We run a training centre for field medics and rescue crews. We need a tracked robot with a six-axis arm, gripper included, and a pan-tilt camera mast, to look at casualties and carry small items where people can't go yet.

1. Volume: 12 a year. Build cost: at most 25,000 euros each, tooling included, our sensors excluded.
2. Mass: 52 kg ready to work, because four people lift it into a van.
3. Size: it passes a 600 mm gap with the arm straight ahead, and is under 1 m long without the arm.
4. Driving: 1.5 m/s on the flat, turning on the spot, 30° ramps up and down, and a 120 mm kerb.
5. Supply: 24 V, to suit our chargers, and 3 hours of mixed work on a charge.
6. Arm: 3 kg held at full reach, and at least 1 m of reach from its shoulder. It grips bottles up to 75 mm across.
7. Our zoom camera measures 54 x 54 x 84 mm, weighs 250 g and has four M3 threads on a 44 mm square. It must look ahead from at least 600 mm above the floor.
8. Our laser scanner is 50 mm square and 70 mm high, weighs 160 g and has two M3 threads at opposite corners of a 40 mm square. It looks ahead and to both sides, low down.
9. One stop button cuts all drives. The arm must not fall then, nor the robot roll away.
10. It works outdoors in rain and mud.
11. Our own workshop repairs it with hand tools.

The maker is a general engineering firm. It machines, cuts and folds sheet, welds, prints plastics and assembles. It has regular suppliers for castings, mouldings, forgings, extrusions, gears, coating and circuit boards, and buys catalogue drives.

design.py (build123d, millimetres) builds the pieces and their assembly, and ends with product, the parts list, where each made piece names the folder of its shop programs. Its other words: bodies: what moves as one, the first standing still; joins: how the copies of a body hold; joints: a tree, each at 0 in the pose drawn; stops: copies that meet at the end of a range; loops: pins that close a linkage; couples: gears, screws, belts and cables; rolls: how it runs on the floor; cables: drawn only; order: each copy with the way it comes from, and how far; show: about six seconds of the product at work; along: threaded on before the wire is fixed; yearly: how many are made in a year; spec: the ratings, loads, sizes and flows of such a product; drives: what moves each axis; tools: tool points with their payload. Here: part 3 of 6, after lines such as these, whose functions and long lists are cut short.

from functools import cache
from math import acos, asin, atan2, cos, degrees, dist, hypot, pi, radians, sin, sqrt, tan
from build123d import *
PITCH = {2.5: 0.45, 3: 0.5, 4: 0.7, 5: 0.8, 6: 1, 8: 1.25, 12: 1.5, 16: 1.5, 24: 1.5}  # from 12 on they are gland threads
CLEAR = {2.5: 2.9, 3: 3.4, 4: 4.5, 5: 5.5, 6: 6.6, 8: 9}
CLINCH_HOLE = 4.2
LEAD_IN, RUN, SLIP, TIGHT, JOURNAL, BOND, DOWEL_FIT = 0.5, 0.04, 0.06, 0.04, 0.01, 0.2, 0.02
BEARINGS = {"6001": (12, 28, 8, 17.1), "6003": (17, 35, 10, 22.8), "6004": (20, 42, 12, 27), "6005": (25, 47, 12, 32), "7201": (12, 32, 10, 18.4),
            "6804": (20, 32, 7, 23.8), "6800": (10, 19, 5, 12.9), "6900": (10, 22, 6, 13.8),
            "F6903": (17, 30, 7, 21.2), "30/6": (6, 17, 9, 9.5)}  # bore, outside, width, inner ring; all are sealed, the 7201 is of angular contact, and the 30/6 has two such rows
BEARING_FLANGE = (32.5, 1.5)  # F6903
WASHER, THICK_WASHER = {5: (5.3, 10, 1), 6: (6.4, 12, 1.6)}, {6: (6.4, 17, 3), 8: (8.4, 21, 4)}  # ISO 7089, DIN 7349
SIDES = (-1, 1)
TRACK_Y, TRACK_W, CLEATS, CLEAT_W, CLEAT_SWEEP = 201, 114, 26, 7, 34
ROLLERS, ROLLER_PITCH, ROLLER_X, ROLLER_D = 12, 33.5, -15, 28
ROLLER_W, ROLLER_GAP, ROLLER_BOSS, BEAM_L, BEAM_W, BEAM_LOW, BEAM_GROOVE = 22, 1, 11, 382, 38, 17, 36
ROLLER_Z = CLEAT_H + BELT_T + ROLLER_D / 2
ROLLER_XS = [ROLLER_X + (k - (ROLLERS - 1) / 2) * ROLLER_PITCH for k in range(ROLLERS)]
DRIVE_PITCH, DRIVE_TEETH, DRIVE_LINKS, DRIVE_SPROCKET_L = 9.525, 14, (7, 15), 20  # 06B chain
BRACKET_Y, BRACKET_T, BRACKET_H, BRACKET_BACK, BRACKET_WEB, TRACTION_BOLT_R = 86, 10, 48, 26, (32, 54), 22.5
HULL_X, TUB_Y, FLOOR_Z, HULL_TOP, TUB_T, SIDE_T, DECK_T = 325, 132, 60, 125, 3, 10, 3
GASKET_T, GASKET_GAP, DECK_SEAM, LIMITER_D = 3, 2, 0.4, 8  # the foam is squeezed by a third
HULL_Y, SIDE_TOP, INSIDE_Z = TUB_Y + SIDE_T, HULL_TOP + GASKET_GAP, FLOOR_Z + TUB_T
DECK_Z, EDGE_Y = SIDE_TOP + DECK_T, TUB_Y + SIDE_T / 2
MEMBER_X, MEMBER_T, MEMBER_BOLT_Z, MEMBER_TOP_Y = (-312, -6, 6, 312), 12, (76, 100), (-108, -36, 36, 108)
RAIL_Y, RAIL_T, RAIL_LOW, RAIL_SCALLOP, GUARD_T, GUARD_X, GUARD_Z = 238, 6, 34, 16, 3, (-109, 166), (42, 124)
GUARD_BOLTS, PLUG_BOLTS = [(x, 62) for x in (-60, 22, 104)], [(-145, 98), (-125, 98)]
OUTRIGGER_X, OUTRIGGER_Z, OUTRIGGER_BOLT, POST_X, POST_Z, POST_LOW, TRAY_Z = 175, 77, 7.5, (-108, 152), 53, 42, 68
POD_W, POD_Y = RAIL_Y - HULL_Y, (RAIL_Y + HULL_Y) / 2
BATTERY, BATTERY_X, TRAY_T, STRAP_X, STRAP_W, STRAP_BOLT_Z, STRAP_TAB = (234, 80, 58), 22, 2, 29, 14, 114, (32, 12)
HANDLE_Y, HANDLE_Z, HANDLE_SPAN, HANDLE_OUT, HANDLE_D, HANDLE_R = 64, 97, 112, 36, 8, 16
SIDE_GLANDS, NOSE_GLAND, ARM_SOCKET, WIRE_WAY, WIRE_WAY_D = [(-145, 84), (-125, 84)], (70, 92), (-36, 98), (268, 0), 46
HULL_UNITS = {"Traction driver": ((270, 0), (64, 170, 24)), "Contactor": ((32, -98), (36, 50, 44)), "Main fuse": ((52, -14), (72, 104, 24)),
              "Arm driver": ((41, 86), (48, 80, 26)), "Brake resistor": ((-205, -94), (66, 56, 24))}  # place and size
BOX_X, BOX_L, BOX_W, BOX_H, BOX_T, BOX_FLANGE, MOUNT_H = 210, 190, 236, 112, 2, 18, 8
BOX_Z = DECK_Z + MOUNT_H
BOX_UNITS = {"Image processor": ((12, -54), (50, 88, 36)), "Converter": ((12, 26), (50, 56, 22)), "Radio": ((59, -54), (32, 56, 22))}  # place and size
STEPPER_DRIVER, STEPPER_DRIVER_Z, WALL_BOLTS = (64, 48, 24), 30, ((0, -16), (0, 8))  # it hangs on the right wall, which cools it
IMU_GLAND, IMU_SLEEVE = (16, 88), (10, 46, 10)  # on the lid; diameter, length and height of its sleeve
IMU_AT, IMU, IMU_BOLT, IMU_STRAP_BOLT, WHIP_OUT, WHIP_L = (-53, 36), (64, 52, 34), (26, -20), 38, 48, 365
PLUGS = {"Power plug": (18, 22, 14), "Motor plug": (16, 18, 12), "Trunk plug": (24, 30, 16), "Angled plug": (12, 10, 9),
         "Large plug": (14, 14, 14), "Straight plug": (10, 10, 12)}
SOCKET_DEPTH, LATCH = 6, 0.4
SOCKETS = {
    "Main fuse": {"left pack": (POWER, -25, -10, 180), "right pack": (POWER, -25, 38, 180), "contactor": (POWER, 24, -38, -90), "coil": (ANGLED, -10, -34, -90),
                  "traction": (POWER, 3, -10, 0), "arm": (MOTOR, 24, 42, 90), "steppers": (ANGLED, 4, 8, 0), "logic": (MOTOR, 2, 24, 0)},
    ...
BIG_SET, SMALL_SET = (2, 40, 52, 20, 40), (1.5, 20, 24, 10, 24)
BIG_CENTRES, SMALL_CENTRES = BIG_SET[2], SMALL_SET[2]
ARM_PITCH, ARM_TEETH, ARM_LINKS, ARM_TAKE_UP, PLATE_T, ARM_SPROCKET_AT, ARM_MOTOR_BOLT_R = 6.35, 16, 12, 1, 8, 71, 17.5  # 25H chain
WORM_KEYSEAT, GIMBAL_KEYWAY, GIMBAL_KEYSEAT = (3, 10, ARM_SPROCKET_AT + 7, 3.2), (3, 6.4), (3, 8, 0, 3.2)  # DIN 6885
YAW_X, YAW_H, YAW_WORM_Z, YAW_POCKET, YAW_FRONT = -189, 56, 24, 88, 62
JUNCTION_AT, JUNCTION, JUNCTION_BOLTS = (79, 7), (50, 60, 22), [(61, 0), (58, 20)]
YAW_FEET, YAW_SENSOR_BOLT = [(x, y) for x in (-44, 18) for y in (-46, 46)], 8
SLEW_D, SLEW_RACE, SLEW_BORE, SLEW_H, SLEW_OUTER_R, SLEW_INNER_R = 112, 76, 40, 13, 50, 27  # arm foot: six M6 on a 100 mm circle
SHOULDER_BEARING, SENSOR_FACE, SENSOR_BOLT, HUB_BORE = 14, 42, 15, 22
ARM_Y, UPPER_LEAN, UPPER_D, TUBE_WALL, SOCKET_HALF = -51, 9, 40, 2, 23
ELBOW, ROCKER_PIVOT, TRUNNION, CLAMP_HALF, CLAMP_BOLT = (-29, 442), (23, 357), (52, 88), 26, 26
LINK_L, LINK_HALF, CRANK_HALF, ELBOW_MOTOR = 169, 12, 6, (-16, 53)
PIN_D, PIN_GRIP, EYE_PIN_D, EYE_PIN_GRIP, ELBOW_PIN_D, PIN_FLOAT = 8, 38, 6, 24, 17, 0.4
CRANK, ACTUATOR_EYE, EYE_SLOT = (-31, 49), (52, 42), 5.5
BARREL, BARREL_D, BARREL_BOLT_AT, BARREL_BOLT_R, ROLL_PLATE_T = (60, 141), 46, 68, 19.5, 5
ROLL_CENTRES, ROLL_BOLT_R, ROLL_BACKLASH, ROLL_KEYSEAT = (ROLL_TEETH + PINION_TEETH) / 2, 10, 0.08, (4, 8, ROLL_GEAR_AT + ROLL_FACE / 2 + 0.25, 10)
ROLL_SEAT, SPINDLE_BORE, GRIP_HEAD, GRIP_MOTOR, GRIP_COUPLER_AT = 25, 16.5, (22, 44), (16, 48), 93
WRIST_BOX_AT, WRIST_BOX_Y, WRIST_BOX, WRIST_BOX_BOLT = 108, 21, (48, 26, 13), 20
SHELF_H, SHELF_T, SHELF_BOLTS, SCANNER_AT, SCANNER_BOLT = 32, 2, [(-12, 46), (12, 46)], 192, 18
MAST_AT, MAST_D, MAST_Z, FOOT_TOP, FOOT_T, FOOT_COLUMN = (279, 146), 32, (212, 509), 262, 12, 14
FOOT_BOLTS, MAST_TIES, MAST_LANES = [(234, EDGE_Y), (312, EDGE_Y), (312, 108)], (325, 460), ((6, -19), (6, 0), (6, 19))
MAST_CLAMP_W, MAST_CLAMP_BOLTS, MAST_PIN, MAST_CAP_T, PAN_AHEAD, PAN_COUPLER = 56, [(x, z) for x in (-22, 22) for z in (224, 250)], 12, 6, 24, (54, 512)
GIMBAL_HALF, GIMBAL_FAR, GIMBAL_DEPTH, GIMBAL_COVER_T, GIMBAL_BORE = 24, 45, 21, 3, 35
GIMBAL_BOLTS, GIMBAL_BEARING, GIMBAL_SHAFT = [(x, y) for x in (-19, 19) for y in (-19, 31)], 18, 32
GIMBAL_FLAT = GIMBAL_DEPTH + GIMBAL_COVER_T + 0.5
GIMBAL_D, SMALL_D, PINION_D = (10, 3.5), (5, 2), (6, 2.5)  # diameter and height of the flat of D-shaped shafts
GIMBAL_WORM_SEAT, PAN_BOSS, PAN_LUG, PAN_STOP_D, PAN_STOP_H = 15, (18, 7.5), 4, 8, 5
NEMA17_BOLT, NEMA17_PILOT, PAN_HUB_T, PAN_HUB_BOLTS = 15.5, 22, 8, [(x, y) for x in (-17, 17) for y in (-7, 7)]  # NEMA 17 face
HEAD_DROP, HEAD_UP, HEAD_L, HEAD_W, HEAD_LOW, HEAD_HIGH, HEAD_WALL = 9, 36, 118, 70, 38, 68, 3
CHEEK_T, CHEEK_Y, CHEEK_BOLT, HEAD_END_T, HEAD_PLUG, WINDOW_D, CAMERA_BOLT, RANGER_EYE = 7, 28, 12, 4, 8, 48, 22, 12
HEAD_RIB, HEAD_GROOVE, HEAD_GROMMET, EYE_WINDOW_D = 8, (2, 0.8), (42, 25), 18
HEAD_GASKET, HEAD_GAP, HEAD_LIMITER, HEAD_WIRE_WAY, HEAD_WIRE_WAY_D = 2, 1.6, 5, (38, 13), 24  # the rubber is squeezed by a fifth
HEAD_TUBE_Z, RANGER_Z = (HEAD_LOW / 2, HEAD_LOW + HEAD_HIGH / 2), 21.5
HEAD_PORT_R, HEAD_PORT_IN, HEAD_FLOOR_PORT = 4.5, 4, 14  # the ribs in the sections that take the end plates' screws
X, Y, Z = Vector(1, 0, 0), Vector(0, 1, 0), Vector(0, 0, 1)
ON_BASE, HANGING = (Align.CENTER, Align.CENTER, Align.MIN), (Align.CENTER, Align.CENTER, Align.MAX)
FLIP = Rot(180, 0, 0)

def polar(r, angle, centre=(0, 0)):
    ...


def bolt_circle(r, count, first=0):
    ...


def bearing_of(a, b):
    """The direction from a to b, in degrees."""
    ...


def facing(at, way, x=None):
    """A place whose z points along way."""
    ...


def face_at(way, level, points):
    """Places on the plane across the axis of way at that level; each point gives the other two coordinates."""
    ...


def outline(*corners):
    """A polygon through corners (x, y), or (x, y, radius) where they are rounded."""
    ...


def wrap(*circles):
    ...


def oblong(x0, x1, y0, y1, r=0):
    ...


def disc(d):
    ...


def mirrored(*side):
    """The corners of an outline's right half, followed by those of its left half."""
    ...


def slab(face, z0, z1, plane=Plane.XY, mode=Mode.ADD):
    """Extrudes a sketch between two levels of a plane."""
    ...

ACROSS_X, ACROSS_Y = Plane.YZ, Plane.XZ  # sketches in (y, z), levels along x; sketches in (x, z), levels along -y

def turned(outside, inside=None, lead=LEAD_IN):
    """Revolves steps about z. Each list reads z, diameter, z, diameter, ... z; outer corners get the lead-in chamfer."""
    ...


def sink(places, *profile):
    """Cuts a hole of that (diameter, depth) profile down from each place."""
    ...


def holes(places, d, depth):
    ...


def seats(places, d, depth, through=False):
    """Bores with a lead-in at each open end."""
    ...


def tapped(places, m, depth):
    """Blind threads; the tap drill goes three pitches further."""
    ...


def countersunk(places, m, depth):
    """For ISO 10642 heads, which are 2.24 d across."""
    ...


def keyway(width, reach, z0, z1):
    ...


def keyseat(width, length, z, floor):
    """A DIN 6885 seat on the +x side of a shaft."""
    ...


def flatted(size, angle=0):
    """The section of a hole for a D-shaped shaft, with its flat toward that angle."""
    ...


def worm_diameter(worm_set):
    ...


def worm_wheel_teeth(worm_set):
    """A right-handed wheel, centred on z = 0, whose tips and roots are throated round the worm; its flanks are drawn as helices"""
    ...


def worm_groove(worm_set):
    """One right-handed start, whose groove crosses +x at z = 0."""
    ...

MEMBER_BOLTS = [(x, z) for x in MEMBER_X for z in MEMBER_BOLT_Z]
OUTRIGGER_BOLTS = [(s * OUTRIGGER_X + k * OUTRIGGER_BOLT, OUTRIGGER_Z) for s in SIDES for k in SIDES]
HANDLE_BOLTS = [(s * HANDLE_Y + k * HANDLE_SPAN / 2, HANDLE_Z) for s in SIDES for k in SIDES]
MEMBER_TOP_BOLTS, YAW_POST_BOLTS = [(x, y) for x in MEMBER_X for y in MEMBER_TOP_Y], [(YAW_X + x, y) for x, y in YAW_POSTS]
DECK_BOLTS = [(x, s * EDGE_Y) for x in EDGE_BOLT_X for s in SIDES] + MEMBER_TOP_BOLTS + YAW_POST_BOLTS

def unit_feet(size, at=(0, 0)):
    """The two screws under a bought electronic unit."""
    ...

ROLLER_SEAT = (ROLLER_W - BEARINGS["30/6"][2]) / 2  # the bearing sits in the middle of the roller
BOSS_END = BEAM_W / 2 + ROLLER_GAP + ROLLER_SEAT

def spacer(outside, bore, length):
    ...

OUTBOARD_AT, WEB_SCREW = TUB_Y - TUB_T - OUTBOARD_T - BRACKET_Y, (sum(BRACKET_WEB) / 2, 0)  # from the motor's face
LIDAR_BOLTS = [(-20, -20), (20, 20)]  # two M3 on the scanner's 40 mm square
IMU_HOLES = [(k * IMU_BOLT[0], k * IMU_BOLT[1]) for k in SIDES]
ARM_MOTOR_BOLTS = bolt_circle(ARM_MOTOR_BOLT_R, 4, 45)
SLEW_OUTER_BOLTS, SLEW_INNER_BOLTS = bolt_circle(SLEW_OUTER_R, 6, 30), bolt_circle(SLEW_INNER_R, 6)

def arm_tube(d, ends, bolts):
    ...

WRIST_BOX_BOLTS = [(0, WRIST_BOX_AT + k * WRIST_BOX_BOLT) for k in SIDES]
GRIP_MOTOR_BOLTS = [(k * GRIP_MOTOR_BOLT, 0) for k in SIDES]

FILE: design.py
@cache
def make_mast_tube():
    return arm_tube(MAST_D, MAST_Z, [MAST_Z[1] - MAST_PIN])


@cache
def make_mast_cap():
    """Its origin is the pan axis, on its top face; its spigot goes into the mast."""
    r = MAST_D / 2
    with BuildPart() as cap:
        slab(wrap((4 - GIMBAL_HALF, 4 - GIMBAL_FAR, 4), (GIMBAL_HALF - 4, 4 - GIMBAL_FAR, 4), (PAN_AHEAD, 0, r + 1), (GIMBAL_HALF - 4, GIMBAL_HALF - 4, 4), (4 - GIMBAL_HALF, GIMBAL_HALF - 4, 4)), -MAST_CAP_T, 0)
        with Locations((PAN_AHEAD, 0, -MAST_CAP_T)):
            Cylinder(r - TUBE_WALL - 0.15, 2 * MAST_PIN, align=HANGING)
        holes(face_at(Z, 0, [(0, 0)]), GIMBAL_D[0] + 2, MAST_CAP_T)
        countersunk(face_at(-Z, -MAST_CAP_T, [(x, -y) for x, y in GIMBAL_BOLTS]), 3, MAST_CAP_T)
        holes(face_at(Y, r, [(PAN_AHEAD, -MAST_CAP_T - MAST_PIN)]), 5.2, MAST_D)
    return cap.part


STEPPER_BOLTS = [(u * NEMA17_BOLT, v * NEMA17_BOLT) for u in SIDES for v in SIDES]


def gimbal_outline():
    return oblong(-GIMBAL_HALF, GIMBAL_HALF, -GIMBAL_HALF, GIMBAL_FAR, 3)


GIMBAL_WORM_END = GIMBAL_WORM_SEAT + BEARINGS["6900"][2]


@cache
def make_gimbal_housing():
    """For the pan: the shaft is z, and the stepper sits on the +x face. One bore takes the worm's two bearings and the NEMA 17 pilot."""
    stepper = [(SMALL_CENTRES + u, v) for u, v in STEPPER_BOLTS]
    with BuildPart() as housing:
        slab(gimbal_outline(), -GIMBAL_DEPTH, GIMBAL_DEPTH)
        seats(face_at(Z, GIMBAL_DEPTH, [(0, 0)]), GIMBAL_BORE, 2 * GIMBAL_DEPTH, through=True)
        seats(face_at(X, GIMBAL_HALF, [(SMALL_CENTRES, 0)]), NEMA17_PILOT, GIMBAL_HALF + GIMBAL_WORM_END)
        holes(face_at(X, GIMBAL_HALF, [(SMALL_CENTRES, 0)]), 16, GIMBAL_HALF + GIMBAL_WORM_END + 0.5)
        sink(face_at(-X, -GIMBAL_HALF, stepper), (6, 0), (6, 2), (CLEAR[3], 2), (CLEAR[3], 2 * GIMBAL_HALF))
        holes(face_at(X, GIMBAL_HALF, stepper), 4.2, 20)  # relieved
        for s in SIDES:
            tapped(face_at(Z * s, s * GIMBAL_DEPTH, GIMBAL_BOLTS), 3, 8)
    return housing.part


@cache
def make_tilt_housing():
    """The same housing, with a seat for the pan hub underneath."""
    with BuildPart() as housing:
        add(make_gimbal_housing())
        seats(face_at(Y, GIMBAL_FAR, [(0, 0)]), PAN_BOSS[0] + SLIP, PAN_BOSS[1] + 0.5)
        tapped(face_at(Y, GIMBAL_FAR, PAN_HUB_BOLTS), 3, 7)
    return housing.part


@cache
def make_gimbal_cover():
    """Mirror-symmetric, so that it fits both faces; it lies on z = 0."""
    _, seat, width, _ = BEARINGS["6800"]
    inner = GIMBAL_BEARING - GIMBAL_DEPTH
    with BuildPart() as cover:
        slab(gimbal_outline(), 0, GIMBAL_COVER_T)
        Cylinder((GIMBAL_BORE - SLIP) / 2, -inner, align=HANGING)
        seats(face_at(-Z, inner, [(0, 0)]), seat, width)
        holes(face_at(Z, GIMBAL_COVER_T, [(0, 0)]), 15.5, GIMBAL_COVER_T)
        countersunk(face_at(Z, GIMBAL_COVER_T, GIMBAL_BOLTS), 3, GIMBAL_COVER_T)
    return cover.part


PAN_SHAFT = GIMBAL_FLAT + PAN_HUB_T + PAN_BOSS[1] - 0.5


def gimbal_shaft(*ends):
    """Each end that stands out of its cover has a flat."""
    (d, flat), journal = GIMBAL_D, GIMBAL_BEARING + BEARINGS["6800"][2]
    with BuildPart() as shaft:
        turned((ends[0], d - RUN, -journal, d + JOURNAL, SMALL_SET[3] / 2, 12.5, GIMBAL_BEARING, d + JOURNAL, journal, *(n for end in ends[1:] for n in (d - RUN, end))))
        keyseat(*GIMBAL_KEYSEAT)
        for s, end in zip(SIDES, ends):
            slab(oblong(flat, d, -d, d), *sorted((s * GIMBAL_FLAT, end)), mode=Mode.SUBTRACT)
    return shaft.part


@cache
def make_gimbal_shaft():
    return gimbal_shaft(-GIMBAL_SHAFT, GIMBAL_SHAFT)


@cache
def make_pan_shaft():
    """A cross screw draws its flat against that of the hub, and keeps the head from lifting off."""
    with BuildPart() as shaft:
        add(gimbal_shaft(-PAN_SHAFT))
        holes(face_at(X, GIMBAL_D[1], [(0, -GIMBAL_FLAT - PAN_HUB_T / 2)]), 4, GIMBAL_D[0])
    return shaft.part


@cache
def make_gimbal_worm():
    """It runs in its own two bearings; the stepper's shaft slides in the D-hole, and only turns it."""
    half, bore = SMALL_SET[4] / 2, BEARINGS["6900"][0]
    with BuildPart() as worm:
        turned((-GIMBAL_WORM_END, bore + JOURNAL, -GIMBAL_WORM_SEAT, 13, -half, worm_diameter(SMALL_SET) + 2 * SMALL_SET[0], half, 13, GIMBAL_WORM_SEAT, bore - JOURNAL, GIMBAL_WORM_END))
        slab(flatted(SMALL_D), -GIMBAL_WORM_END, 1, mode=Mode.SUBTRACT)
        worm_groove(SMALL_SET)
    return worm.part


@cache
def make_gimbal_wheel():
    face = SMALL_SET[3]
    with BuildPart() as wheel:
        worm_wheel_teeth(SMALL_SET)
        seats(face_at(Z, face / 2, [(0, 0)]), GIMBAL_D[0] + RUN, face, through=True)
        keyway(*GIMBAL_KEYWAY, -face, face)
    return wheel.part


@cache
def make_gimbal_spacer():
    return spacer(12.5, GIMBAL_D[0] + 0.1, GIMBAL_BEARING - SMALL_SET[3] / 2)


PAN_STOP_AT = (GIMBAL_BOLTS[3][0], -GIMBAL_BOLTS[3][1])  # a screw of the top cover, from the pan axis
PAN_STOP = round(180 - degrees(asin((PAN_LUG + PAN_STOP_D) / 2 / hypot(*PAN_STOP_AT))), 1)


@cache
def make_pan_hub():
    """Its boss reaches into the tilt housing, and its lug meets the pan stop"""
    tip = polar(hypot(*PAN_STOP_AT) + 1, bearing_of(PAN_STOP_AT, (0, 0)))
    with BuildPart() as hub:
        with BuildSketch() as plan:
            RectangleRounded(2 * GIMBAL_HALF - 2, 2 * GIMBAL_DEPTH, 8)
            add(wrap((0, 0, PAN_LUG / 2), (*tip, PAN_LUG / 2)))
            fillet(plan.vertices().sort_by_distance(Vector(tip) * 0.7)[:2], 3.2)
        extrude(amount=PAN_HUB_T)
        turned((1, PAN_BOSS[0], PAN_HUB_T + PAN_BOSS[1]), lead=0)
        slab(flatted(GIMBAL_D), 0, PAN_HUB_T + PAN_BOSS[1], mode=Mode.SUBTRACT)
        countersunk(face_at(-Z, 0, PAN_HUB_BOLTS), 3, PAN_HUB_T)
        holes(face_at(X, GIMBAL_HALF - 1, [(0, PAN_HUB_T / 2)]), CLEAR[4], GIMBAL_HALF + 8)
    return hub.part


@cache
def make_cheek():
    """Two of these hold the head on the tilt shaft."""
    with BuildPart() as cheek:
        slab(wrap((0, 0, 13), (20, HEAD_UP - 8, 0), (20, HEAD_UP, 0), (-20, HEAD_UP, 0), (-20, HEAD_UP - 8, 0)), -CHEEK_T / 2, CHEEK_T / 2)
        slab(flatted(GIMBAL_D, -90), -CHEEK_T, CHEEK_T, mode=Mode.SUBTRACT)
        holes(face_at(-Y, -13, [(0, 0)]), 4, 13)
        tapped(face_at(Y, HEAD_UP, [(k * CHEEK_BOLT, 0) for k in SIDES]), 3, 8)
    return cheek.part


CHEEK_BOLTS = [(u * CHEEK_BOLT, v * CHEEK_Y) for u in SIDES for v in SIDES]
HEAD_PORTS = {HEAD_LOW: [(s * HEAD_FLOOR_PORT, HEAD_PORT_IN - HEAD_LOW / 2) for s in SIDES],
              HEAD_HIGH: [(u * (HEAD_W / 2 - HEAD_PORT_IN), v * (HEAD_HIGH / 2 - HEAD_PORT_IN)) for u in SIDES for v in SIDES]}  # by the height of the tube
HEAD_BOLTS = [(x, z + y) for z, ports in zip(HEAD_TUBE_Z, HEAD_PORTS.values()) for x, y in ports]


def head_bore(height, play=0, corner=0):
    half, high = HEAD_W / 2 - HEAD_WALL - play, height / 2 - HEAD_WALL - play
    return oblong(-half, half, -high, high, corner) - [Pos(*p) * disc(2 * (HEAD_PORT_R + play)) for p in HEAD_PORTS[height]]


def head_section(height):
    half, (wide, deep), count = HEAD_W / 2, HEAD_GROOVE, 2 * round(height / HEAD_RIB / 2)
    flutes = [(x, (k - (count - 1) / 2) * HEAD_RIB + y) for k in range(count) for x, y in ((half, -wide / 2), (half - deep, 0), (half, wide / 2))]
    side = [(half, -height / 2, HEAD_WALL), *flutes, (half, height / 2, HEAD_WALL)]
    return outline(*side, *((-x, -y, *r) for x, y, *r in side)) - head_bore(height)


def head_tube(height):
    """A length of fluted enclosure section, centred on its axis, with faced ends. The two tubes are bonded to each other with sealant."""
    end = HEAD_L / 2 - HEAD_GAP
    with BuildPart() as tube:
        slab(head_section(height), -end, end, ACROSS_X)
        for s in SIDES:
            tapped(face_at(X * s, s * end, HEAD_PORTS[height]), 3, 10)
    return tube.part


@cache
def make_head_lower():
    with BuildPart() as tube:
        add(head_tube(HEAD_LOW))
        holes(face_at(-Z, -HEAD_LOW / 2, CHEEK_BOLTS), CLEAR[3], HEAD_WALL)
        holes(face_at(-Z, -HEAD_LOW / 2, [HEAD_GROMMET]), 9, HEAD_WALL)
        holes(face_at(Z, HEAD_LOW / 2, CHEEK_BOLTS), 6.5, HEAD_WALL)  # for the driver
        holes(face_at(Z, HEAD_LOW / 2, [HEAD_WIRE_WAY]), HEAD_WIRE_WAY_D, HEAD_WALL)
    return tube.part


@cache
def make_head_upper():
    with BuildPart() as tube:
        add(head_tube(HEAD_HIGH))
        holes(face_at(-Z, -HEAD_HIGH / 2, [HEAD_WIRE_WAY]), HEAD_WIRE_WAY_D, HEAD_WALL)
    return tube.part


def head_plugs():
    return [Pos(0, z) * head_bore(height, 0.2, 3) for z, height in zip(HEAD_TUBE_Z, HEAD_PORTS)]


def head_outline():
    return oblong(-HEAD_W / 2, HEAD_W / 2, 0, HEAD_LOW + HEAD_HIGH, HEAD_WALL)


def head_end():
    """An end plate on z = 0, with a plug below it for each tube. Six screws along the tubes draw it onto its gasket, as far as the limiters."""
    with BuildPart() as plate:
        slab(head_outline(), 0, HEAD_END_T)
        for plug in head_plugs():
            slab(plug, -HEAD_PLUG, 0)
        holes(face_at(Z, HEAD_END_T, HEAD_BOLTS), CLEAR[3], HEAD_END_T)
    return plate.part


@cache
def make_head_gasket():
    with BuildPart() as gasket:
        slab(head_outline() - head_plugs(), -HEAD_GASKET, 0)
        holes(face_at(Z, 0, HEAD_BOLTS), HEAD_LIMITER, HEAD_GASKET)
    return gasket.part


CAMERA_BOLTS = [(u * CAMERA_BOLT, v * CAMERA_BOLT) for u in SIDES for v in SIDES]
RANGER_BOLTS = [(0, k * 8) for k in SIDES]


@cache
def make_head_front():
    low, high, thick = RANGER_Z, HEAD_TUBE_Z[1], HEAD_END_T + HEAD_PLUG
    with BuildPart() as plate:
        add(head_end())
        sink(face_at(Z, HEAD_END_T, [(0, high)]), (WINDOW_D + 1, 0), (WINDOW_D + 1, 2), (40, 2), (40, thick))
        sink(face_at(Z, HEAD_END_T, [(k * RANGER_EYE, low) for k in SIDES]), (EYE_WINDOW_D + 1, 0), (EYE_WINDOW_D + 1, 2), (15, 2), (15, thick))
        countersunk(face_at(Z, HEAD_END_T, [(x, high + y) for x, y in CAMERA_BOLTS] + [(x, low + y) for x, y in RANGER_BOLTS]), 3, thick)
    return plate.part


@cache
def make_head_rear():
    with BuildPart() as plate:
        add(head_end())
        slab(oblong(-20, 20, HEAD_TUBE_Z[1] - 24, HEAD_TUBE_Z[1] + 24, 8), -HEAD_PLUG, 0, mode=Mode.SUBTRACT)
    return plate.part


# ---------------------------------------------------------------- standard parts

def hexagon(across):
    return outline(*bolt_circle(across / sqrt(3), 6))


def make_screw(kind, d, length):
    key = {2.5: 2, 3: 2.5, 4: 3, 5: 4, 6: 5, 8: 6}[d]
    with BuildPart() as screw:
        sink_at, tip = 0, [(0.38 * d, -length), (d / 2, 0.12 * d - length)]
        if kind == "ISO4762":
            r, sink_at = {3: 5.5, 4: 7, 5: 8.5, 6: 10, 8: 13}[d] / 2, d
            head = [(d / 2, 0), (r, 0), (r, 0.9 * d), (r - 0.1 * d, d)]
        elif kind == "ISO7380":
            r, sink_at, key = {3: 5.7, 4: 7.6, 5: 9.5, 6: 10.5, 8: 14}[d] / 2, 0.55 * d, 0.62 * d
            head = [(d / 2, 0), (r, 0), (r, 0.1 * d), (0.75 * r, 0.42 * d, 0.6 * d), (0.4 * d, sink_at)]
        elif kind == "ISO10642":
            head, key = [(d / 2, -0.62 * d), (1.12 * d, 0)], 0.62 * d
        else:
            head, key = [(d / 2, 0)], d / 2
        revolve(Plane.XZ.location * outline((0, -length), *tip, *head, (0, sink_at)), Axis.Z)
        if kind == "ISO4017":
            slab(hexagon({4: 7, 6: 10}[d]), 0, {4: 2.8, 6: 4}[d])
        else:
            slab(hexagon(key), sink_at - 0.4 * d, sink_at, mode=Mode.SUBTRACT)
    return screw.part


def make_nut(across, bore, height, insert=0):
    with BuildPart() as nut:
        slab(hexagon(across), 0, height)
        if insert:
            Cylinder(across / 2 - 0.3, height + insert, align=ON_BASE)
        holes(face_at(Z, height + insert, [(0, 0)]), bore, height + insert)
    return nut.part


def make_round(outside, inside=None, lead=0.0):
    with BuildPart() as piece:
        turned(outside, inside, lead)
    return piece.part


def make_ring(outside, bore, width, lead=0.0):
    return make_round((0, outside, width), (0, bore, width), lead)


def make_clip(outside, bore, thick, mouth):
    with BuildPart() as clip:
        turned((0, outside, thick), (0, bore, thick), 0)
        slab(oblong(0, outside, -mouth / 2, mouth / 2), 0, thick, mode=Mode.SUBTRACT)
    return clip.part


def make_key(width, height, length):
    """It stands out along x from its seat's floor."""
    with BuildPart() as key:
        slab(wrap((0, (width - length) / 2, width / 2), (0, (length - width) / 2, width / 2)), 0, height, ACROSS_X)
    return key.part


def make_o_ring(bore, cord):
    with BuildPart() as ring:
        Torus((bore + cord) / 2, cord / 2)
    return ring.part


@cache
def make_flanged_bearing(ring):
    """Its flange is at the top."""
    bore, outside, width, middle = BEARINGS["F6903"]
    flanged = (0, outside, width - BEARING_FLANGE[1], BEARING_FLANGE[0], width)
    return make_ring(middle, bore, width, 0.3) if ring == "inner" else make_round(flanged, (0, middle + 0.6, width), 0.3)


@cache
def make_roller_bearing(ring):
    bore, outside, width, middle = BEARINGS["30/6"]
    return make_ring(middle, bore, width, 0.3) if ring == "inner" else make_round((0, outside, width), (0, 14.5, 0.4, middle + 0.6, width - 0.4, 14.5, width), 0.3)


@cache
def make_gland(m, length=8):
    across, height, cable = 15, 22, 7
    with BuildPart() as gland:
        turned((-length, m, 5.5, across + 1.5, height - 5, across - 2, height), (-length, cable, height), 0.8)
        slab(hexagon(across) - disc(m), 0, 3.5)
    return gland.part


@cache
def standard(what, ring=None):
    """A standard part, by its name."""
    kind, size = what.split()[0], what.split()[-1]
    numbers = [float(v) for v in size.lstrip("M").split("x")]
    d = numbers[0]
    if kind == "BEARING":
        bore, outside, width, middle = BEARINGS[size]
        if size == "7201":  # each ring has one high shoulder, and the thrust goes from one to the other
            return make_round((0, 22, 5, middle, width), (0, bore, width), 0.3) if ring == "inner" else make_round((0, outside, width), (0, 22.6, 5.05, middle + 0.6, width), 0.3)
        return make_ring(middle, bore, width, 0.3) if ring == "inner" else make_ring(outside, middle + 0.6, width, 0.3)
    return {"ISO10511": lambda: make_nut(*{4: (7, 4, 3.2, 1.8), 5: (8, 5, 4.7, 1.5)}[d]), "ISO4035": lambda: make_nut(10, 6, 3), "locknut": lambda: make_nut(d + 4, d, 3.5),
            "ISO7089": lambda: make_ring(WASHER[d][1], WASHER[d][0], WASHER[d][2]), "ISO2338": lambda: make_round((0, d, numbers[1]), lead=d / 10),
            "DIN6799": lambda: make_clip({4: 9, 6: 12}[d], d, 0.7, 0.86 * d), "DIN471": lambda: make_clip(24.5, 19, 1.2, 4),
            "DIN6885": lambda: make_key(*numbers), "GLAND": lambda: make_gland(d), "ORING": lambda: make_o_ring(*numbers),
            "CLINCH": lambda: make_round((-0.9, CLINCH_HOLE, 0, 6.3, 1.5), (-0.9, d, 1.5)), "STANDOFF": lambda: make_ring(CLINCH_HOLE, d, numbers[1]),
            **dict.fromkeys(("bronze", "shim", "spacer", "NBR", "foam", "thick"), lambda: make_ring(numbers[1], d, numbers[2], 0.3)),
            }.get(kind, lambda: make_screw(kind, *numbers))()


# ---------------------------------------------------------------- bought units

def thread(place, m, depth, male=False, pitch=None):
    """The listing of a thread that runs down from a place."""
    return {"male": male, "d": m, "pitch": pitch or PITCH[m], "from": tuple(place.position), "to": tuple((place * Pos(0, 0, -depth)).position)}


# Motors and shaft sensors: body steps up to the face at z = 0, pilot, shaft diameter and length, face screws with their size and depth
MOTORS = {"traction": ((-170, 46, -148, 52, -62, 51, -60, 52, 0), 32, 12, OUTBOARD_AT + BEARINGS["6001"][2], bolt_circle(TRACTION_BOLT_R, 4, 45), 5, 10),
          "arm": ((-146, 18, -142, 42, -131, 40, -129, 42, -102, 40, -100, 42, -66, 40, -64, 42, -16, 40, -14, 42, 0), 25, 10, 29, ARM_MOTOR_BOLTS, 4, 9),
          "roll": ((-92, 26, -80, 28, -36, 27, -34, 28, 0), 10, 6, 22, [(0, k * ROLL_BOLT_R) for k in SIDES], 3, 6),
          "roll sensor": ((-42, 22, -18, 26, 0), 10, 6, 22, [(0, k * ROLL_BOLT_R) for k in SIDES], 3, 6),
          "grip": ((-GRIP_HEAD[1] - GRIP_MOTOR[1], GRIP_MOTOR[0], -GRIP_HEAD[1], GRIP_HEAD[0], 0), 10, 5, 52, GRIP_MOTOR_BOLTS, 2.5, 5),
          "stepper": ((-58, 9, -50, 26, -2, 30, 0), NEMA17_PILOT, 5, 24, STEPPER_BOLTS, 3, 5)}
FLATS = {"roll": (PINION_D[1], 6), "roll sensor": (PINION_D[1], 6), "grip": (SMALL_D[1], 10), "stepper": (SMALL_D[1], 3)}  # height over the axis, start
SHAFT_KEYS = {"traction": (4, 16, 28), "arm": (3, 18, 25)}  # width, and the centres of the ends
OUTLET_X, OUTLET_PHASES, OUTLET_SIGNALS = 28, -129, -145  # where a traction motor's leads leave it


@cache
def make_motor(kind):
    body, pilot, shaft, _, bolts, m, depth = MOTORS[kind]
    with BuildPart() as case:
        turned((*body, pilot, 2), (body[0], 0, -8, shaft + 0.1, 2))
        if kind == "stepper":
            for z0, z1, half, corner in ((-44, -35, 21, 4), (-35, -9, 20.5, 8), (-9, 0, 21, 4)):
                slab(oblong(-half, half, -half, half, corner) - disc(20), z0, z1)
        if kind == "traction":
            slab(oblong(0, OUTLET_X, -5, 5), OUTLET_SIGNALS - 5, OUTLET_PHASES + 10)
        holes(face_at(Z, 0, bolts), m, depth)
    return case.part


def motor_threads(kind):
    return [thread(place, *MOTORS[kind][5:]) for place in face_at(Z, 0, MOTORS[kind][4])]


@cache
def make_motor_shaft(kind):
    d, length = MOTORS[kind][2:4]
    with BuildPart() as shaft:
        turned((-8, d - (DOWEL_FIT if kind == "traction" else RUN), length), lead=0.3)
        if kind in FLATS:
            slab(oblong(FLATS[kind][0], d, -d, d), FLATS[kind][1], length, mode=Mode.SUBTRACT)
        else:
            key, start, end = SHAFT_KEYS[kind]
            slab(wrap((0, start, key / 2), (0, end, key / 2)), d / 2 - 2, d / 2 + 0.4 * key, ACROSS_X)
    return shaft.part


# Roller chains to ISO 606: pitch, teeth, roller diameter, plate height, inside width, (plate thickness, pin diameter and length); sprocket hub diameter, length and middle of the teeth
DRIVE_CHAIN = (DRIVE_PITCH, DRIVE_TEETH, 6.35, 8.2, 5.8, (1.3, 3.28, 13.5), 32, DRIVE_SPROCKET_L, DRIVE_SPROCKET_L / 2)
ARM_CHAIN = (ARM_PITCH, ARM_TEETH, 3.3, 5.8, 3.2, (1, 2.31, 8.9), 18, 14, 3)
SET_SCREW_AT = 4.5  # from the end of the hub


def pitch_radius(chain):
    return chain[0] / 2 / sin(pi / chain[1])


@cache
def make_sprocket(chain, bore, key, screw=0):
    """screw: a set screw opposite the key."""
    _, teeth, roller, _, inside, _, hub, length, middle = chain
    r = pitch_radius(chain)
    with BuildPart() as sprocket:
        with BuildSketch(Plane.XY.offset(middle)):
            Circle(r + 0.2 * roller)
            with PolarLocations(r + 0.1 * roller, teeth, 90):
                Circle(0.6 * roller, mode=Mode.SUBTRACT)
        extrude(amount=inside / 2 - 0.2, both=True)
        turned((0, hub, length))
        seats(face_at(Z, length, [(0, 0)]), bore, length, through=True)
        keyway(key, bore / 2 + 0.47 * key, 0, length)
        if screw:
            holes([sprocket_screw(chain)], screw, hub / 2)
    return sprocket.part


def sprocket_screw(chain):
    hub, length, middle = chain[6:]
    return facing((-hub / 2, 0, SET_SCREW_AT if middle > length / 2 else length - SET_SCREW_AT), -X)


@cache
def make_chain(chain, links):
    """It runs from a sprocket at the origin to one so many pitches along x."""
    pitch, teeth, roller, height, inside, (thick, pin, over_pins), _, _, middle = chain
    r, span = pitch_radius(chain), pitch * links
    pins = [polar(r, 90 + 360 * k / teeth) for k in range(teeth // 2)] + [(k * pitch, -r) for k in range(links)]
    pins += [(span - x, -y) for x, y in pins]
    plates = [wrap((*a, height / 2), (*b, height / 2)) for a, b in zip(pins, pins[1:] + pins[:1])]
    with BuildPart() as loop:
        with Locations(*((x, y, middle) for x, y in pins)):
            Cylinder(roller / 2, inside)
            Cylinder(pin / 2, over_pins)
        for outer in (0, 1):
            for s in SIDES:
                slab(Sketch(plates[outer::2]), *sorted(middle + s * (inside / 2 + k * thick) for k in (outer, outer + 1)))
    return loop.part


@cache
def make_slew_outer():
    with BuildPart() as ring:
        turned((-2, YAW_POCKET - SLIP, 0, SLEW_D, SLEW_H), (-2, SLEW_RACE + 0.4, SLEW_H))
        sink(face_at(Z, SLEW_H, SLEW_OUTER_BOLTS), (10.5, 0), (10.5, 6), (CLEAR[6], 6), (CLEAR[6], SLEW_H + 2))
    return ring.part


@cache
def make_slew_inner():
    with BuildPart() as ring:
        turned((1, SLEW_RACE, SLEW_H + 1), (1, SLEW_BORE, SLEW_H + 1))
        holes(face_at(Z, SLEW_H + 1, SLEW_INNER_BOLTS), CLEAR[5], SLEW_H)
    return ring.part


@cache
def make_block(size, places=(), m=4, depth=8, corner=3):
    """A plain housing on z = 0, with tapped holes underneath."""
    with BuildPart() as block:
        slab(oblong(-size[0] / 2, size[0] / 2, -size[1] / 2, size[1] / 2, corner), 0, size[2])
        if places:
            holes(face_at(-Z, 0, places), m, depth)
    return block.part


def block_threads(places, m=4, depth=8):
    return [thread(place, m, depth) for place in face_at(-Z, 0, places)]


CAMERA, RANGEFINDER = (54, 54, 84), (46, 24, 60)

UNIT_SIZES = {**{name: size for name, (_, size) in (HULL_UNITS | BOX_UNITS).items()}, "Stepper driver": STEPPER_DRIVER, "Turret junction": JUNCTION, "Wrist junction": WRIST_BOX,
              "Camera": CAMERA, "Rangefinder": RANGEFINDER}


def plug_nose(kind):
    """The keyed part of a plug that goes into the socket, with a latch on each side."""
    x, y = (side / 2 - 1.5 for side in PLUGS[kind][:2])
    key = outline((-x, -y), (x, -y), (x, y - 1.5), (x - 1.5, y), (-x, y))
    latches = outline(*mirrored((y, 1 - SOCKET_DEPTH), (y + LATCH, 3 - SOCKET_DEPTH), (y, 3 - SOCKET_DEPTH)))
    return Solid.extrude(key, -Z * SOCKET_DEPTH) + Solid.extrude(ACROSS_X.offset(-1.5).location * latches, X * 3)


@cache
def make_plug(kind):
    with BuildPart() as plug:
        add(make_block(PLUGS[kind], corner=1.5))
        add(plug_nose(kind))
    return plug.part


def socket_place(unit, socket):
    _, x, y, angle = SOCKETS[unit][socket]
    return Pos(x, y, UNIT_SIZES[unit][2]) * Rot(0, 0, angle)


def sockets(unit):
    for socket, (kind, *_) in SOCKETS.get(unit, {}).items():
        add(socket_place(unit, socket) * plug_nose(kind), mode=Mode.SUBTRACT)


@cache
def make_unit(name, feet=None):
    """A potted driver or supply unit, which is cooled through its base."""
    with BuildPart() as unit:
        add(make_block(UNIT_SIZES[name], feet or tuple(unit_feet(UNIT_SIZES[name]))))
        sockets(name)
    return unit.part


@cache
def make_turret_junction():
    with BuildPart() as junction:
        add(make_block(JUNCTION))
        holes(face_at(Z, JUNCTION[2], [(x - JUNCTION_AT[0], y - JUNCTION_AT[1]) for x, y in JUNCTION_BOLTS]), CLEAR[4], JUNCTION[2])
        sockets("Turret junction")
    return junction.part


@cache
def make_wrist_junction():
    """It sits astride the barrel."""
    with BuildPart() as junction:
        add(make_block(WRIST_BOX))
        along_x(BARREL_D, -WRIST_BOX[0], WRIST_BOX[0], 0, -WRIST_BOX_Y, Mode.SUBTRACT)
        holes(face_at(Z, WRIST_BOX[2], [(z - WRIST_BOX_AT, x) for x, z in WRIST_BOX_BOLTS]), CLEAR[3], WRIST_BOX[2])
        sockets("Wrist junction")
    return junction.part


SHELL, SHELL_LOW, SHELL_HIGH, ARM_PLUG_AT, ARM_PLUG_LEAD = 30, -33, -14, 5, (22, 21)  # from the deck's top
ARM_PLUG_ANGLE = -30  # its key turns the trunk toward the middle of the deck
MAST_PLUG_AT, MAST_PLUG_LEAD = 4, (24, 19)


@cache
def make_arm_socket():
    """It passes through the deck from below; the trunk leaves its shell rearward, and the wrist scanner's lead inward."""
    with BuildPart() as socket:
        slab(oblong(-SHELL / 2, SHELL / 2, -SHELL / 2, SHELL / 2, 6), SHELL_LOW - 8, -DECK_T)
        turned((-DECK_T, 24, 14), (-DECK_T, 0, 6, 19, 14))
    return socket.part


def angled_plug(m, nut, depth, lead, boot):
    """A round plug with a coupling nut; its cable leaves along x."""
    with BuildPart() as plug:
        turned((0, nut, depth + 2, nut - 2, lead[1] + boot / 2 + 1), (0, m, depth, 0, lead[1] + boot / 2 + 1), 0.8)
        along_x(boot, 0, lead[0], 0, lead[1])
    return plug.part


@cache
def make_arm_plug():
    return angled_plug(24, 29, 10, ARM_PLUG_LEAD, 16)


@cache
def make_mast_socket():
    return make_round((-12, 10, -8, 12, 0, 17, 3, 12, 12.5), lead=0.5)


@cache
def make_mast_plug():
    return angled_plug(12, 15, 9, MAST_PLUG_LEAD, 10)


@cache
def make_nose_scanner():
    with BuildPart() as scanner:
        add(make_block((50, 50, 41), tuple(LIDAR_BOLTS), 3, 6))
        with Locations((0, 0, 41)):
            Cone(22, 19, 29, align=ON_BASE)
    return scanner.part


WRIST_SCANNER_FEET = tuple((k * SCANNER_BOLT, 0) for k in SIDES)


@cache
def make_wrist_scanner():
    with BuildPart() as scanner:
        add(make_block((62, 50, 46), WRIST_SCANNER_FEET, 3, 6))
        turned((40, 44, 50, 38, 66, 40, 72))
        with Locations(facing((31, 0, 20), X)):
            Cylinder(11, 8, align=ON_BASE)
    return scanner.part


@cache
def make_shoulder_sensor():
    with BuildPart() as sensor:
        slab(wrap((-SENSOR_BOLT, 0, 4.5), (0, 0, 12), (SENSOR_BOLT, 0, 4.5), (0, 0.01, 12)), 0, 4)
        turned((1, 22, 26))
        holes(face_at(Z, 4, [(k * SENSOR_BOLT, 0) for k in SIDES]), CLEAR[3], 4)
    return sensor.part


YAW_SENSOR_FEET = tuple((0, k * YAW_SENSOR_BOLT) for k in SIDES)
PLUG_FEET = tuple((x - (PLUG_BOLTS[0][0] + PLUG_BOLTS[1][0]) / 2, 0) for x, _ in PLUG_BOLTS)
JACK_SCREWS = face_at(Z, 0, [(k * 12.5, 0) for k in SIDES])  # DE-9 jack screws
IMU_SOCKET = facing((IMU[0] / 2, 0, IMU[2] / 2), X)


@cache
def make_imu():
    with BuildPart() as imu:
        add(make_block(IMU, corner=2))
        holes(face_at(Z, IMU[2], IMU_HOLES), CLEAR[3], IMU[2])
        holes([IMU_SOCKET * place for place in JACK_SCREWS], 3, 5)
    return imu.part


@cache
def make_imu_plug():
    with BuildPart() as plug:
        slab(outline((-16, 0), (16, 0), (16, 30, 4), (7, 42, 2), (-7, 42, 2), (-16, 30, 4)), -8, 8, ACROSS_Y)
        with Locations(*JACK_SCREWS):
            Cylinder(1.5, 4, align=HANGING)
    return plug.part


@cache
def make_imu_gland():
    """The IMU's lead leaves its sleeve along x."""
    d, length, height = IMU_SLEEVE
    with BuildPart() as gland:
        turned((-8, 12, 0, 17, 3, d + 3, height + d / 2 + 1))
        along_x(d, 0, length, 0, height)
    return gland.part


@cache
def make_antenna():
    """Its bulkhead base passes through the wall at z = 0; the whip rises along y."""
    with BuildPart() as antenna:
        turned((-8, 12, 0, 17, 8, 11, 30, 7, WHIP_OUT + 3))
        with Locations(facing((0, 0, WHIP_OUT - 2), Y)):
            Cylinder(3.2, 50, align=ON_BASE)
            Cylinder(2.2, WHIP_L, align=ON_BASE)
        with Locations(facing((0, WHIP_L, WHIP_OUT - 2), Y)):
            Cylinder(3, 28, align=HANGING)
    return antenna.part


@cache
def make_stop_button():
    return make_round((-30, 15, -10, 16, 0, 22, 10, 30, 20), lead=1.5)


@cache
def make_key_switch():
    return make_round((-22, 15, -10, 16, 0, 20, 4), lead=0.8)


@cache
def make_rubber_mount():
    return make_round((-10, 4, 0, 16, MOUNT_H), (-10, 0, MOUNT_H - 5, 4, MOUNT_H))


def lane(tube, cable):
    """Where a cable (diameter, angle) lies on a tube."""
    return polar((tube + cable[0]) / 2, cable[1])


@cache
def make_tie(tube, cables):
    """Round a tube along z, and the cables that lie on it."""
    loop = lambda out: wrap((0, 0, tube / 2 + out), *((*lane(tube, cable), cable[0] / 2 + out) for cable in cables))
    with BuildPart() as tie:
        slab(loop(1.2) - loop(0), -1.8, 1.8)
        slab(Rot(0, 0, -70) * oblong(tube / 2 + 0.5, tube / 2 + 4.5, -2.5, 2.5), -3, 3)
    return tie.part


@cache
def make_grommet():
    return make_round((-1.5, 12, 0, 9, HEAD_WALL, 12, HEAD_WALL + 1.5), (-1.5, 6, HEAD_WALL + 1.5))


@cache
def make_camera():
    with BuildPart() as camera:
        add(make_block(CAMERA, tuple(CAMERA_BOLTS), 3, 6))
        Cylinder(19, 8, align=HANGING)
        sockets("Camera")
    return camera.part


@cache
def make_rangefinder():
    with BuildPart() as ranger:
        add(make_block(RANGEFINDER, tuple(RANGER_BOLTS), 3, 6))
        with Locations(*((k * RANGER_EYE, 0) for k in SIDES)):
            Cylinder(7.3, 9, align=HANGING)
        sockets("Rangefinder")
    return ranger.part


def along_x(d, x0, x1, y=0, z=0, mode=Mode.ADD):
    with Locations(facing((x0, y, z), X)):
        Cylinder(d / 2, x1 - x0, align=ON_BASE, mode=mode)


ELBOW_ROD, WRIST_ROD = (16, 150), (14, 160)  # diameter, length behind the eye
WRIST_MOTOR, SEAM = 29, 1


@cache
def make_elbow_actuator():
    """Along x from its trunnions, with the gear case behind them; the motor lies beside the tube, which has a collar at its root and a wiper cap."""
    y, z = ELBOW_MOTOR
    gear_case = lambda out: wrap((0, 0, 19 + out), (y, z, 23 + out))
    with BuildPart() as case:
        slab(gear_case(0), -54, -17, ACROSS_X)
        slab(gear_case(1) - gear_case(-SEAM), -46, -46 + SEAM, ACROSS_X, Mode.SUBTRACT)
        slab(oblong(-12, 12, -15, 15, 4), -16, 16)
        Cylinder((PIN_D - RUN) / 2, 2 * CLAMP_HALF - 4)
        for d, x0, x1 in ((28, -20, 196), (32, 14, 62), (30, 186, 196)):
            along_x(d, x0, x1)
        for d, x0, x1 in ((40, -20, 30), (40 - 2 * SEAM, 30, 78), (40, 30 + SEAM, 78 - SEAM), (40, 78, 84), (14, 84, 88)):
            along_x(d, x0, x1, y, z)
        along_x(ELBOW_ROD[0] + 0.1, 58, 196, mode=Mode.SUBTRACT)
    return case.part


@cache
def make_wrist_actuator():
    """Along x from its rear eye; the motor lies above the tube. The gear case has a rear cover, and the tube an end cap."""
    gear_case = lambda out: wrap((0, 0, 16 + out), (WRIST_MOTOR, 0, 17 + out))
    with BuildPart() as case:
        slab(wrap((0, 0, 7), (12, -7, 0), (12, 7, 0)), 0.3 - EYE_SLOT, EYE_SLOT - 0.3)
        slab(gear_case(0), 11, 62, ACROSS_X)
        slab(gear_case(1) - gear_case(-SEAM), 19, 19 + SEAM, ACROSS_X, Mode.SUBTRACT)
        for half, x0, x1 in ((15, 60, 76), (13, 70, 208), (14, 203, 208)):
            slab(oblong(-half, half, -half, half, half - 9), x0, x1, ACROSS_X)
        for d, x0, x1 in ((30, 60, 78), (34, 78, 144), (30, 144, 148)):
            along_x(d, x0, x1, WRIST_MOTOR)
        along_x(WRIST_ROD[0] + 0.1, 80, 208, mode=Mode.SUBTRACT)
        holes(face_at(Z, EYE_SLOT, [(0, 0)]), EYE_PIN_D, 2 * EYE_SLOT)
    return case.part


@cache
def make_rod(size, pin, flats=0):
    """An actuator's rod, with its eye at the origin."""
    d, length = size
    with BuildPart() as rod:
        along_x(d, -length, pin + 1)
        holes(face_at(Z, d, [(0, 0)]), pin, 2 * d)
        for s in SIDES if flats else ():
            slab(oblong(-38, pin + 1, -d, d), *sorted((s * flats, s * d)), mode=Mode.SUBTRACT)
    return rod.part


# ---------------------------------------------------------------- the pieces and their places

PIECES, AT, BODIES = {}, {}, {"hull": []}
ALU, SHEET, STEEL, STAINLESS = "aluminium 6061-T6", "aluminium 5052-H32", "alloy steel 42CrMo4", "stainless steel 303"
BLACK, BRIGHT, DARK_STEEL, GREY = "#1d1d20 paint", "aluminium", "blackened steel", "#666a74 paint"
FOAM, RUBBER, KEY = dict(finish="black foam", material="foam"), dict(finish="black rubber", material="rubber NBR"), dict(finish="steel", material="steel C45")
WORM, WORM_WHEEL = dict(finish="steel", material="case-hardening steel 16MnCr5"), dict(finish="bronze", material="phosphor bronze")


def every(*names):
    """The copies of these pieces; (name, number, ...) picks some."""
    return [f"{n}-{k + 1}" if isinstance(n, str) else f"{n[0]}-{k}" for n in names for k in (range(len(AT[n])) if isinstance(n, str) else n[1:])]


def listed(name, bodies, places, **words):
    """bodies: one for all copies, or a list over which the copies are shared out evenly."""
    PIECES[name], AT[name] = words, places if isinstance(places, list) else [places]
    bodies = [bodies] if isinstance(bodies, str) else bodies
    for k, copy in enumerate(every(name)):
        BODIES.setdefault(bodies[k * len(bodies) // len(AT[name])], []).append(copy)


def made(name, material, finish, bodies, places, **words):
    listed(name, bodies, places, folder=name.lower().replace(" ", "_"), material=material, finish=finish, **words)


def bought(name, what, bodies, places, **words):
    listed(name, bodies, places, bought=what, **({"finish": "zinc steel"} if what.startswith(("ISO7380", "ISO4762", "ISO10642")) else {}) | words)


def bearings(name, size, inner_bodies, outer_bodies, places, **words):
    bought(f"{name} inner", f"BEARING {size}", inner_bodies, places, **words)
    bought(f"{name} outer", f"BEARING {size}", outer_bodies, places, **words)


def thick_washers(name, m, bodies, places):
    bought(name, "thick washer DIN 7349 {}x{}x{}".format(*THICK_WASHER[m]), bodies, places, finish=DARK_STEEL, material="steel")


def motor(name, kind, what, finish, grams, case_bodies, shaft_bodies, places):
    bought(name, what, case_bodies, places, finish=finish, grams=grams, threads=motor_threads(kind))
    bought(f"{name} shaft", what, shaft_bodies, places, finish="steel", material="steel")


def on(frames, places):
    """Each place in each frame."""
    return [f * p for f in (frames if isinstance(frames, list) else [frames]) for p in (places if isinstance(places, list) else [places])]


def up(z):
    return Pos(0, 0, z)


def down(z):
    """At that level, facing the other way."""
    return Pos(0, 0, z) * FLIP


def upright(y):
    """For a plate drawn as seen from the left."""
    return facing((0, y, 0), -Y)


def both_sides(y, points, way=1):
    """Places at points (x, z) of the left and the right side, facing out (or in)."""
    return [place for s in SIDES for place in face_at(Y * s * way, s * y, points)]


def in_seat(seat):
    return Pos(seat[3], 0, seat[2])


def flat_at(point, angle=0):
    return Pos(*point) * Rot(0, 0, angle)


# Hull
made("Tub", SHEET, BLACK, "hull", Pos())
made("Tub front", SHEET, BLACK, "hull", facing((-HULL_X, 0, 0), X))
made("Tub rear", SHEET, BLACK, "hull", facing((HULL_X - TUB_T, 0, 0), X))
made("Side plate", ALU, BLACK, "hull", [upright(s * EDGE_Y) for s in SIDES])
made("Cross member", ALU, BRIGHT, "hull", [facing((x, 0, 0), X) for x in MEMBER_X])
bought("Member screw", "ISO7380 M6x25", "hull", both_sides(HULL_Y, MEMBER_BOLTS), finish=DARK_STEEL)
bought("Window liner", "rubber edge trim for a 24 mm wall, cut to length", "hull", [facing((0, 0, 0), X * s, Y * s) for s in SIDES], **RUBBER)
made("Deck gasket", "foam", "black foam", "hull", up(HULL_TOP))
bought("Deck limiter", f"spacer ring 5.3x{LIMITER_D}x{GASKET_GAP}", "hull", face_at(Z, HULL_TOP, MEMBER_TOP_BOLTS), finish=BRIGHT, material=ALU)
made("Front deck", SHEET, "#2b2a29 paint", "hull", up(SIDE_TOP))
made("Rear deck", SHEET, "#2b2a29 paint", "hull", up(SIDE_TOP))
bought("Deck screw", "ISO7380 M5x12", "hull", face_at(Z, DECK_Z, [p for p in DECK_BOLTS if p not in FOOT_BOLTS]))
made("Handle", "stainless steel 304", BLACK, "hull", face_at(X, HULL_X, [(s * HANDLE_Y, HANDLE_Z) for s in SIDES]))
bought("Handle screw", "ISO7380 M5x10", "hull", face_at(-X, HULL_X - TUB_T, HANDLE_BOLTS))
UNIT_NAMES = {"Traction driver": ("dual brushless motor driver 24 V 2 x 40 A, with encoder inputs, brake outputs and a 40 A braking chopper for an outside resistor", 420),
              "Brake resistor": ("thick-film brake resistor 0.82 ohm 300 W, 1100 W for 1 s, with thermal switch and moulded-in lead", 100),
              "Contactor": ("contactor 24 V 100 A, coil 12 V 2 W", 260),
              "Main fuse": ("power distribution unit 32 V, with two ideal-diode inputs and electronic fuses of 60, 20, 10 and 5 A that reset by the key", 240),
              "Arm driver": ("six-channel servo driver 24 V 20 A, with a current limit for each channel, sensor inputs and brake outputs", 200),
              "Image processor": ("embedded computer 12 V 15 W, with Ethernet switch, video encoder, USB and RS-232", 200),
              "Converter": ("DC-DC converter 24 V to 12 V 8 A and 5 V 3 A, with fused outputs and terminals for key and stop button", 120),
              "Radio": ("Ethernet radio for data and video 12 V 6 W", 80)}
BOX = Pos(BOX_X, 0, BOX_Z)
for units, floor in ((HULL_UNITS, up(INSIDE_Z)), (BOX_UNITS, BOX * up(BOX_T))):
    for unit, (at, size) in units.items():
        bought(unit, UNIT_NAMES[unit][0], "hull", floor * Pos(*at), finish="dark grey paint", grams=UNIT_NAMES[unit][1], threads=block_threads(unit_feet(size)))
bought("Hull unit screw", "ISO7380 M4x10", "hull", face_at(-Z, FLOOR_Z, [p for at, size in HULL_UNITS.values() for p in unit_feet(size, at)]))
bought("Battery gland", "cable gland M12, thread 15 long", "hull", both_sides(HULL_Y, SIDE_GLANDS), finish="black plastic", material="PA6", threads=[thread(Pos(), 12, 15, True)])
bought("Nose gland", "GLAND M12", "hull", face_at(-X, -HULL_X, [NOSE_GLAND]), finish="black plastic")
ARM_BULKHEAD = Pos(*ARM_SOCKET, DECK_Z)
bought("Arm socket", "sealed round bulkhead socket M24, 55 contacts, keyed", "hull", ARM_BULKHEAD, finish=BLACK, grams=70, threads=[thread(up(14), 24, 14, True)])
bought("Arm socket nut", "locknut M24x1.5", "hull", ARM_BULKHEAD, finish=DARK_STEEL, material="brass", threads=[thread(up(3.5), 24, 3.5)])
bought("Arm plug", "sealed round angled plug M24, 55 contacts, keyed", "hull", ARM_BULKHEAD * flat_at((0, 0, ARM_PLUG_AT), ARM_PLUG_ANGLE), finish=BLACK, grams=50, threads=[thread(up(10), 24, 10)])

# Side pods
made("Outrigger", ALU, BRIGHT, "hull", [upright(s * POD_Y) * Pos(k * OUTRIGGER_X, OUTRIGGER_Z) for s in SIDES for k in SIDES])
bought("Outrigger screw", "ISO7380 M5x20", "hull", both_sides(TUB_Y, OUTRIGGER_BOLTS, -1))
POSTS = [(x, POST_Z) for x in POST_X]
made("Post", ALU, BLACK, "hull", [facing((x, s * POD_Y, z), Y * s, -X * s) for s in SIDES for x, z in POSTS])
bought("Post screw", "ISO7380 M6x25", "hull", both_sides(TUB_Y, POSTS, -1))
made("Rail", ALU, BLACK, "hull", [upright(s * (RAIL_Y + RAIL_T / 2)) for s in SIDES])
RAIL_FACE = RAIL_Y + RAIL_T
bought("Rail screw", "ISO7380 M5x16", "hull", both_sides(RAIL_FACE, OUTRIGGER_BOLTS), finish=DARK_STEEL)
made("Roller beam", ALU, BLACK, "hull", [Pos(ROLLER_X, s * TRACK_Y, 0) for s in SIDES])
bought("Beam screw", "ISO7380 M6x16", "hull", face_at(-Z, BEAM_GROOVE, [(x, s * TRACK_Y) for s in SIDES for x in POST_X]))
ROLLER_BODIES = [f"{side} roller {k + 1}" for side in ("left", "right") for k in range(2 * ROLLERS)]
ROLLER_PLACES = on(both_sides(TRACK_Y, [(x, ROLLER_Z) for x in ROLLER_XS]), [up(BOSS_END), down(-BOSS_END)])
made("Roller", "acetal (POM)", "#26272b plastic", ROLLER_BODIES, on(ROLLER_PLACES, up(-ROLLER_SEAT)))
for ring, bodies, grams in (("inner", "hull", 3), ("outer", ROLLER_BODIES, 7)):
    bought(f"Roller bearing {ring}", "double-row ball bearing 30/6-2RS 6x17x9, sealed and greased for life", bodies, ROLLER_PLACES, finish=DARK_STEEL, material="bearing steel 100Cr6", grams=grams)
bought("Roller axle", "ISO4762 M6x20", "hull", on(ROLLER_PLACES, up(BEARINGS["30/6"][2])))
made("Guard", SHEET, "#34363c paint", "hull", [upright(s * (RAIL_FACE + GUARD_T / 2)) for s in SIDES])
bought("Guard clinch nut", "CLINCH M3", "hull", both_sides(RAIL_FACE, [(STRAP_X, STRAP_BOLT_Z)], -1))
bought("Guard screw", "ISO7380 M4x8", "hull", both_sides(RAIL_FACE + GUARD_T, GUARD_BOLTS), finish=DARK_STEEL)
TRAYS = [Pos(BATTERY_X, s * POD_Y, TRAY_Z) for s in SIDES]
made("Tray", SHEET, BLACK, "hull", TRAYS)
bought("Tray screw", "ISO7380 M5x10", "hull", face_at(Z, TRAY_Z + TRAY_T, [(x, s * POD_Y) for s in SIDES for x in POST_X]), finish=DARK_STEEL)
bought("Battery", "lithium-ion pack 24 V 12.5 Ah, with 40 A fuse, protection circuit and thermistor", "hull", on(TRAYS, up(TRAY_T)), finish="#4b4854 plastic", grams=2400)
bought("Battery pad", f"self-adhesive foam strip {STRAP_W} x {GASKET_T}", "hull", on(TRAYS, Pos(STRAP_X - BATTERY_X, 0, TRAY_T + BATTERY[2])), **FOAM)
made("Battery strap", SHEET, BLACK, "hull", [Pos(STRAP_X, s * EDGE_Y, DECK_Z) * Rot(0, 0, 90 - 90 * s) for s in SIDES])
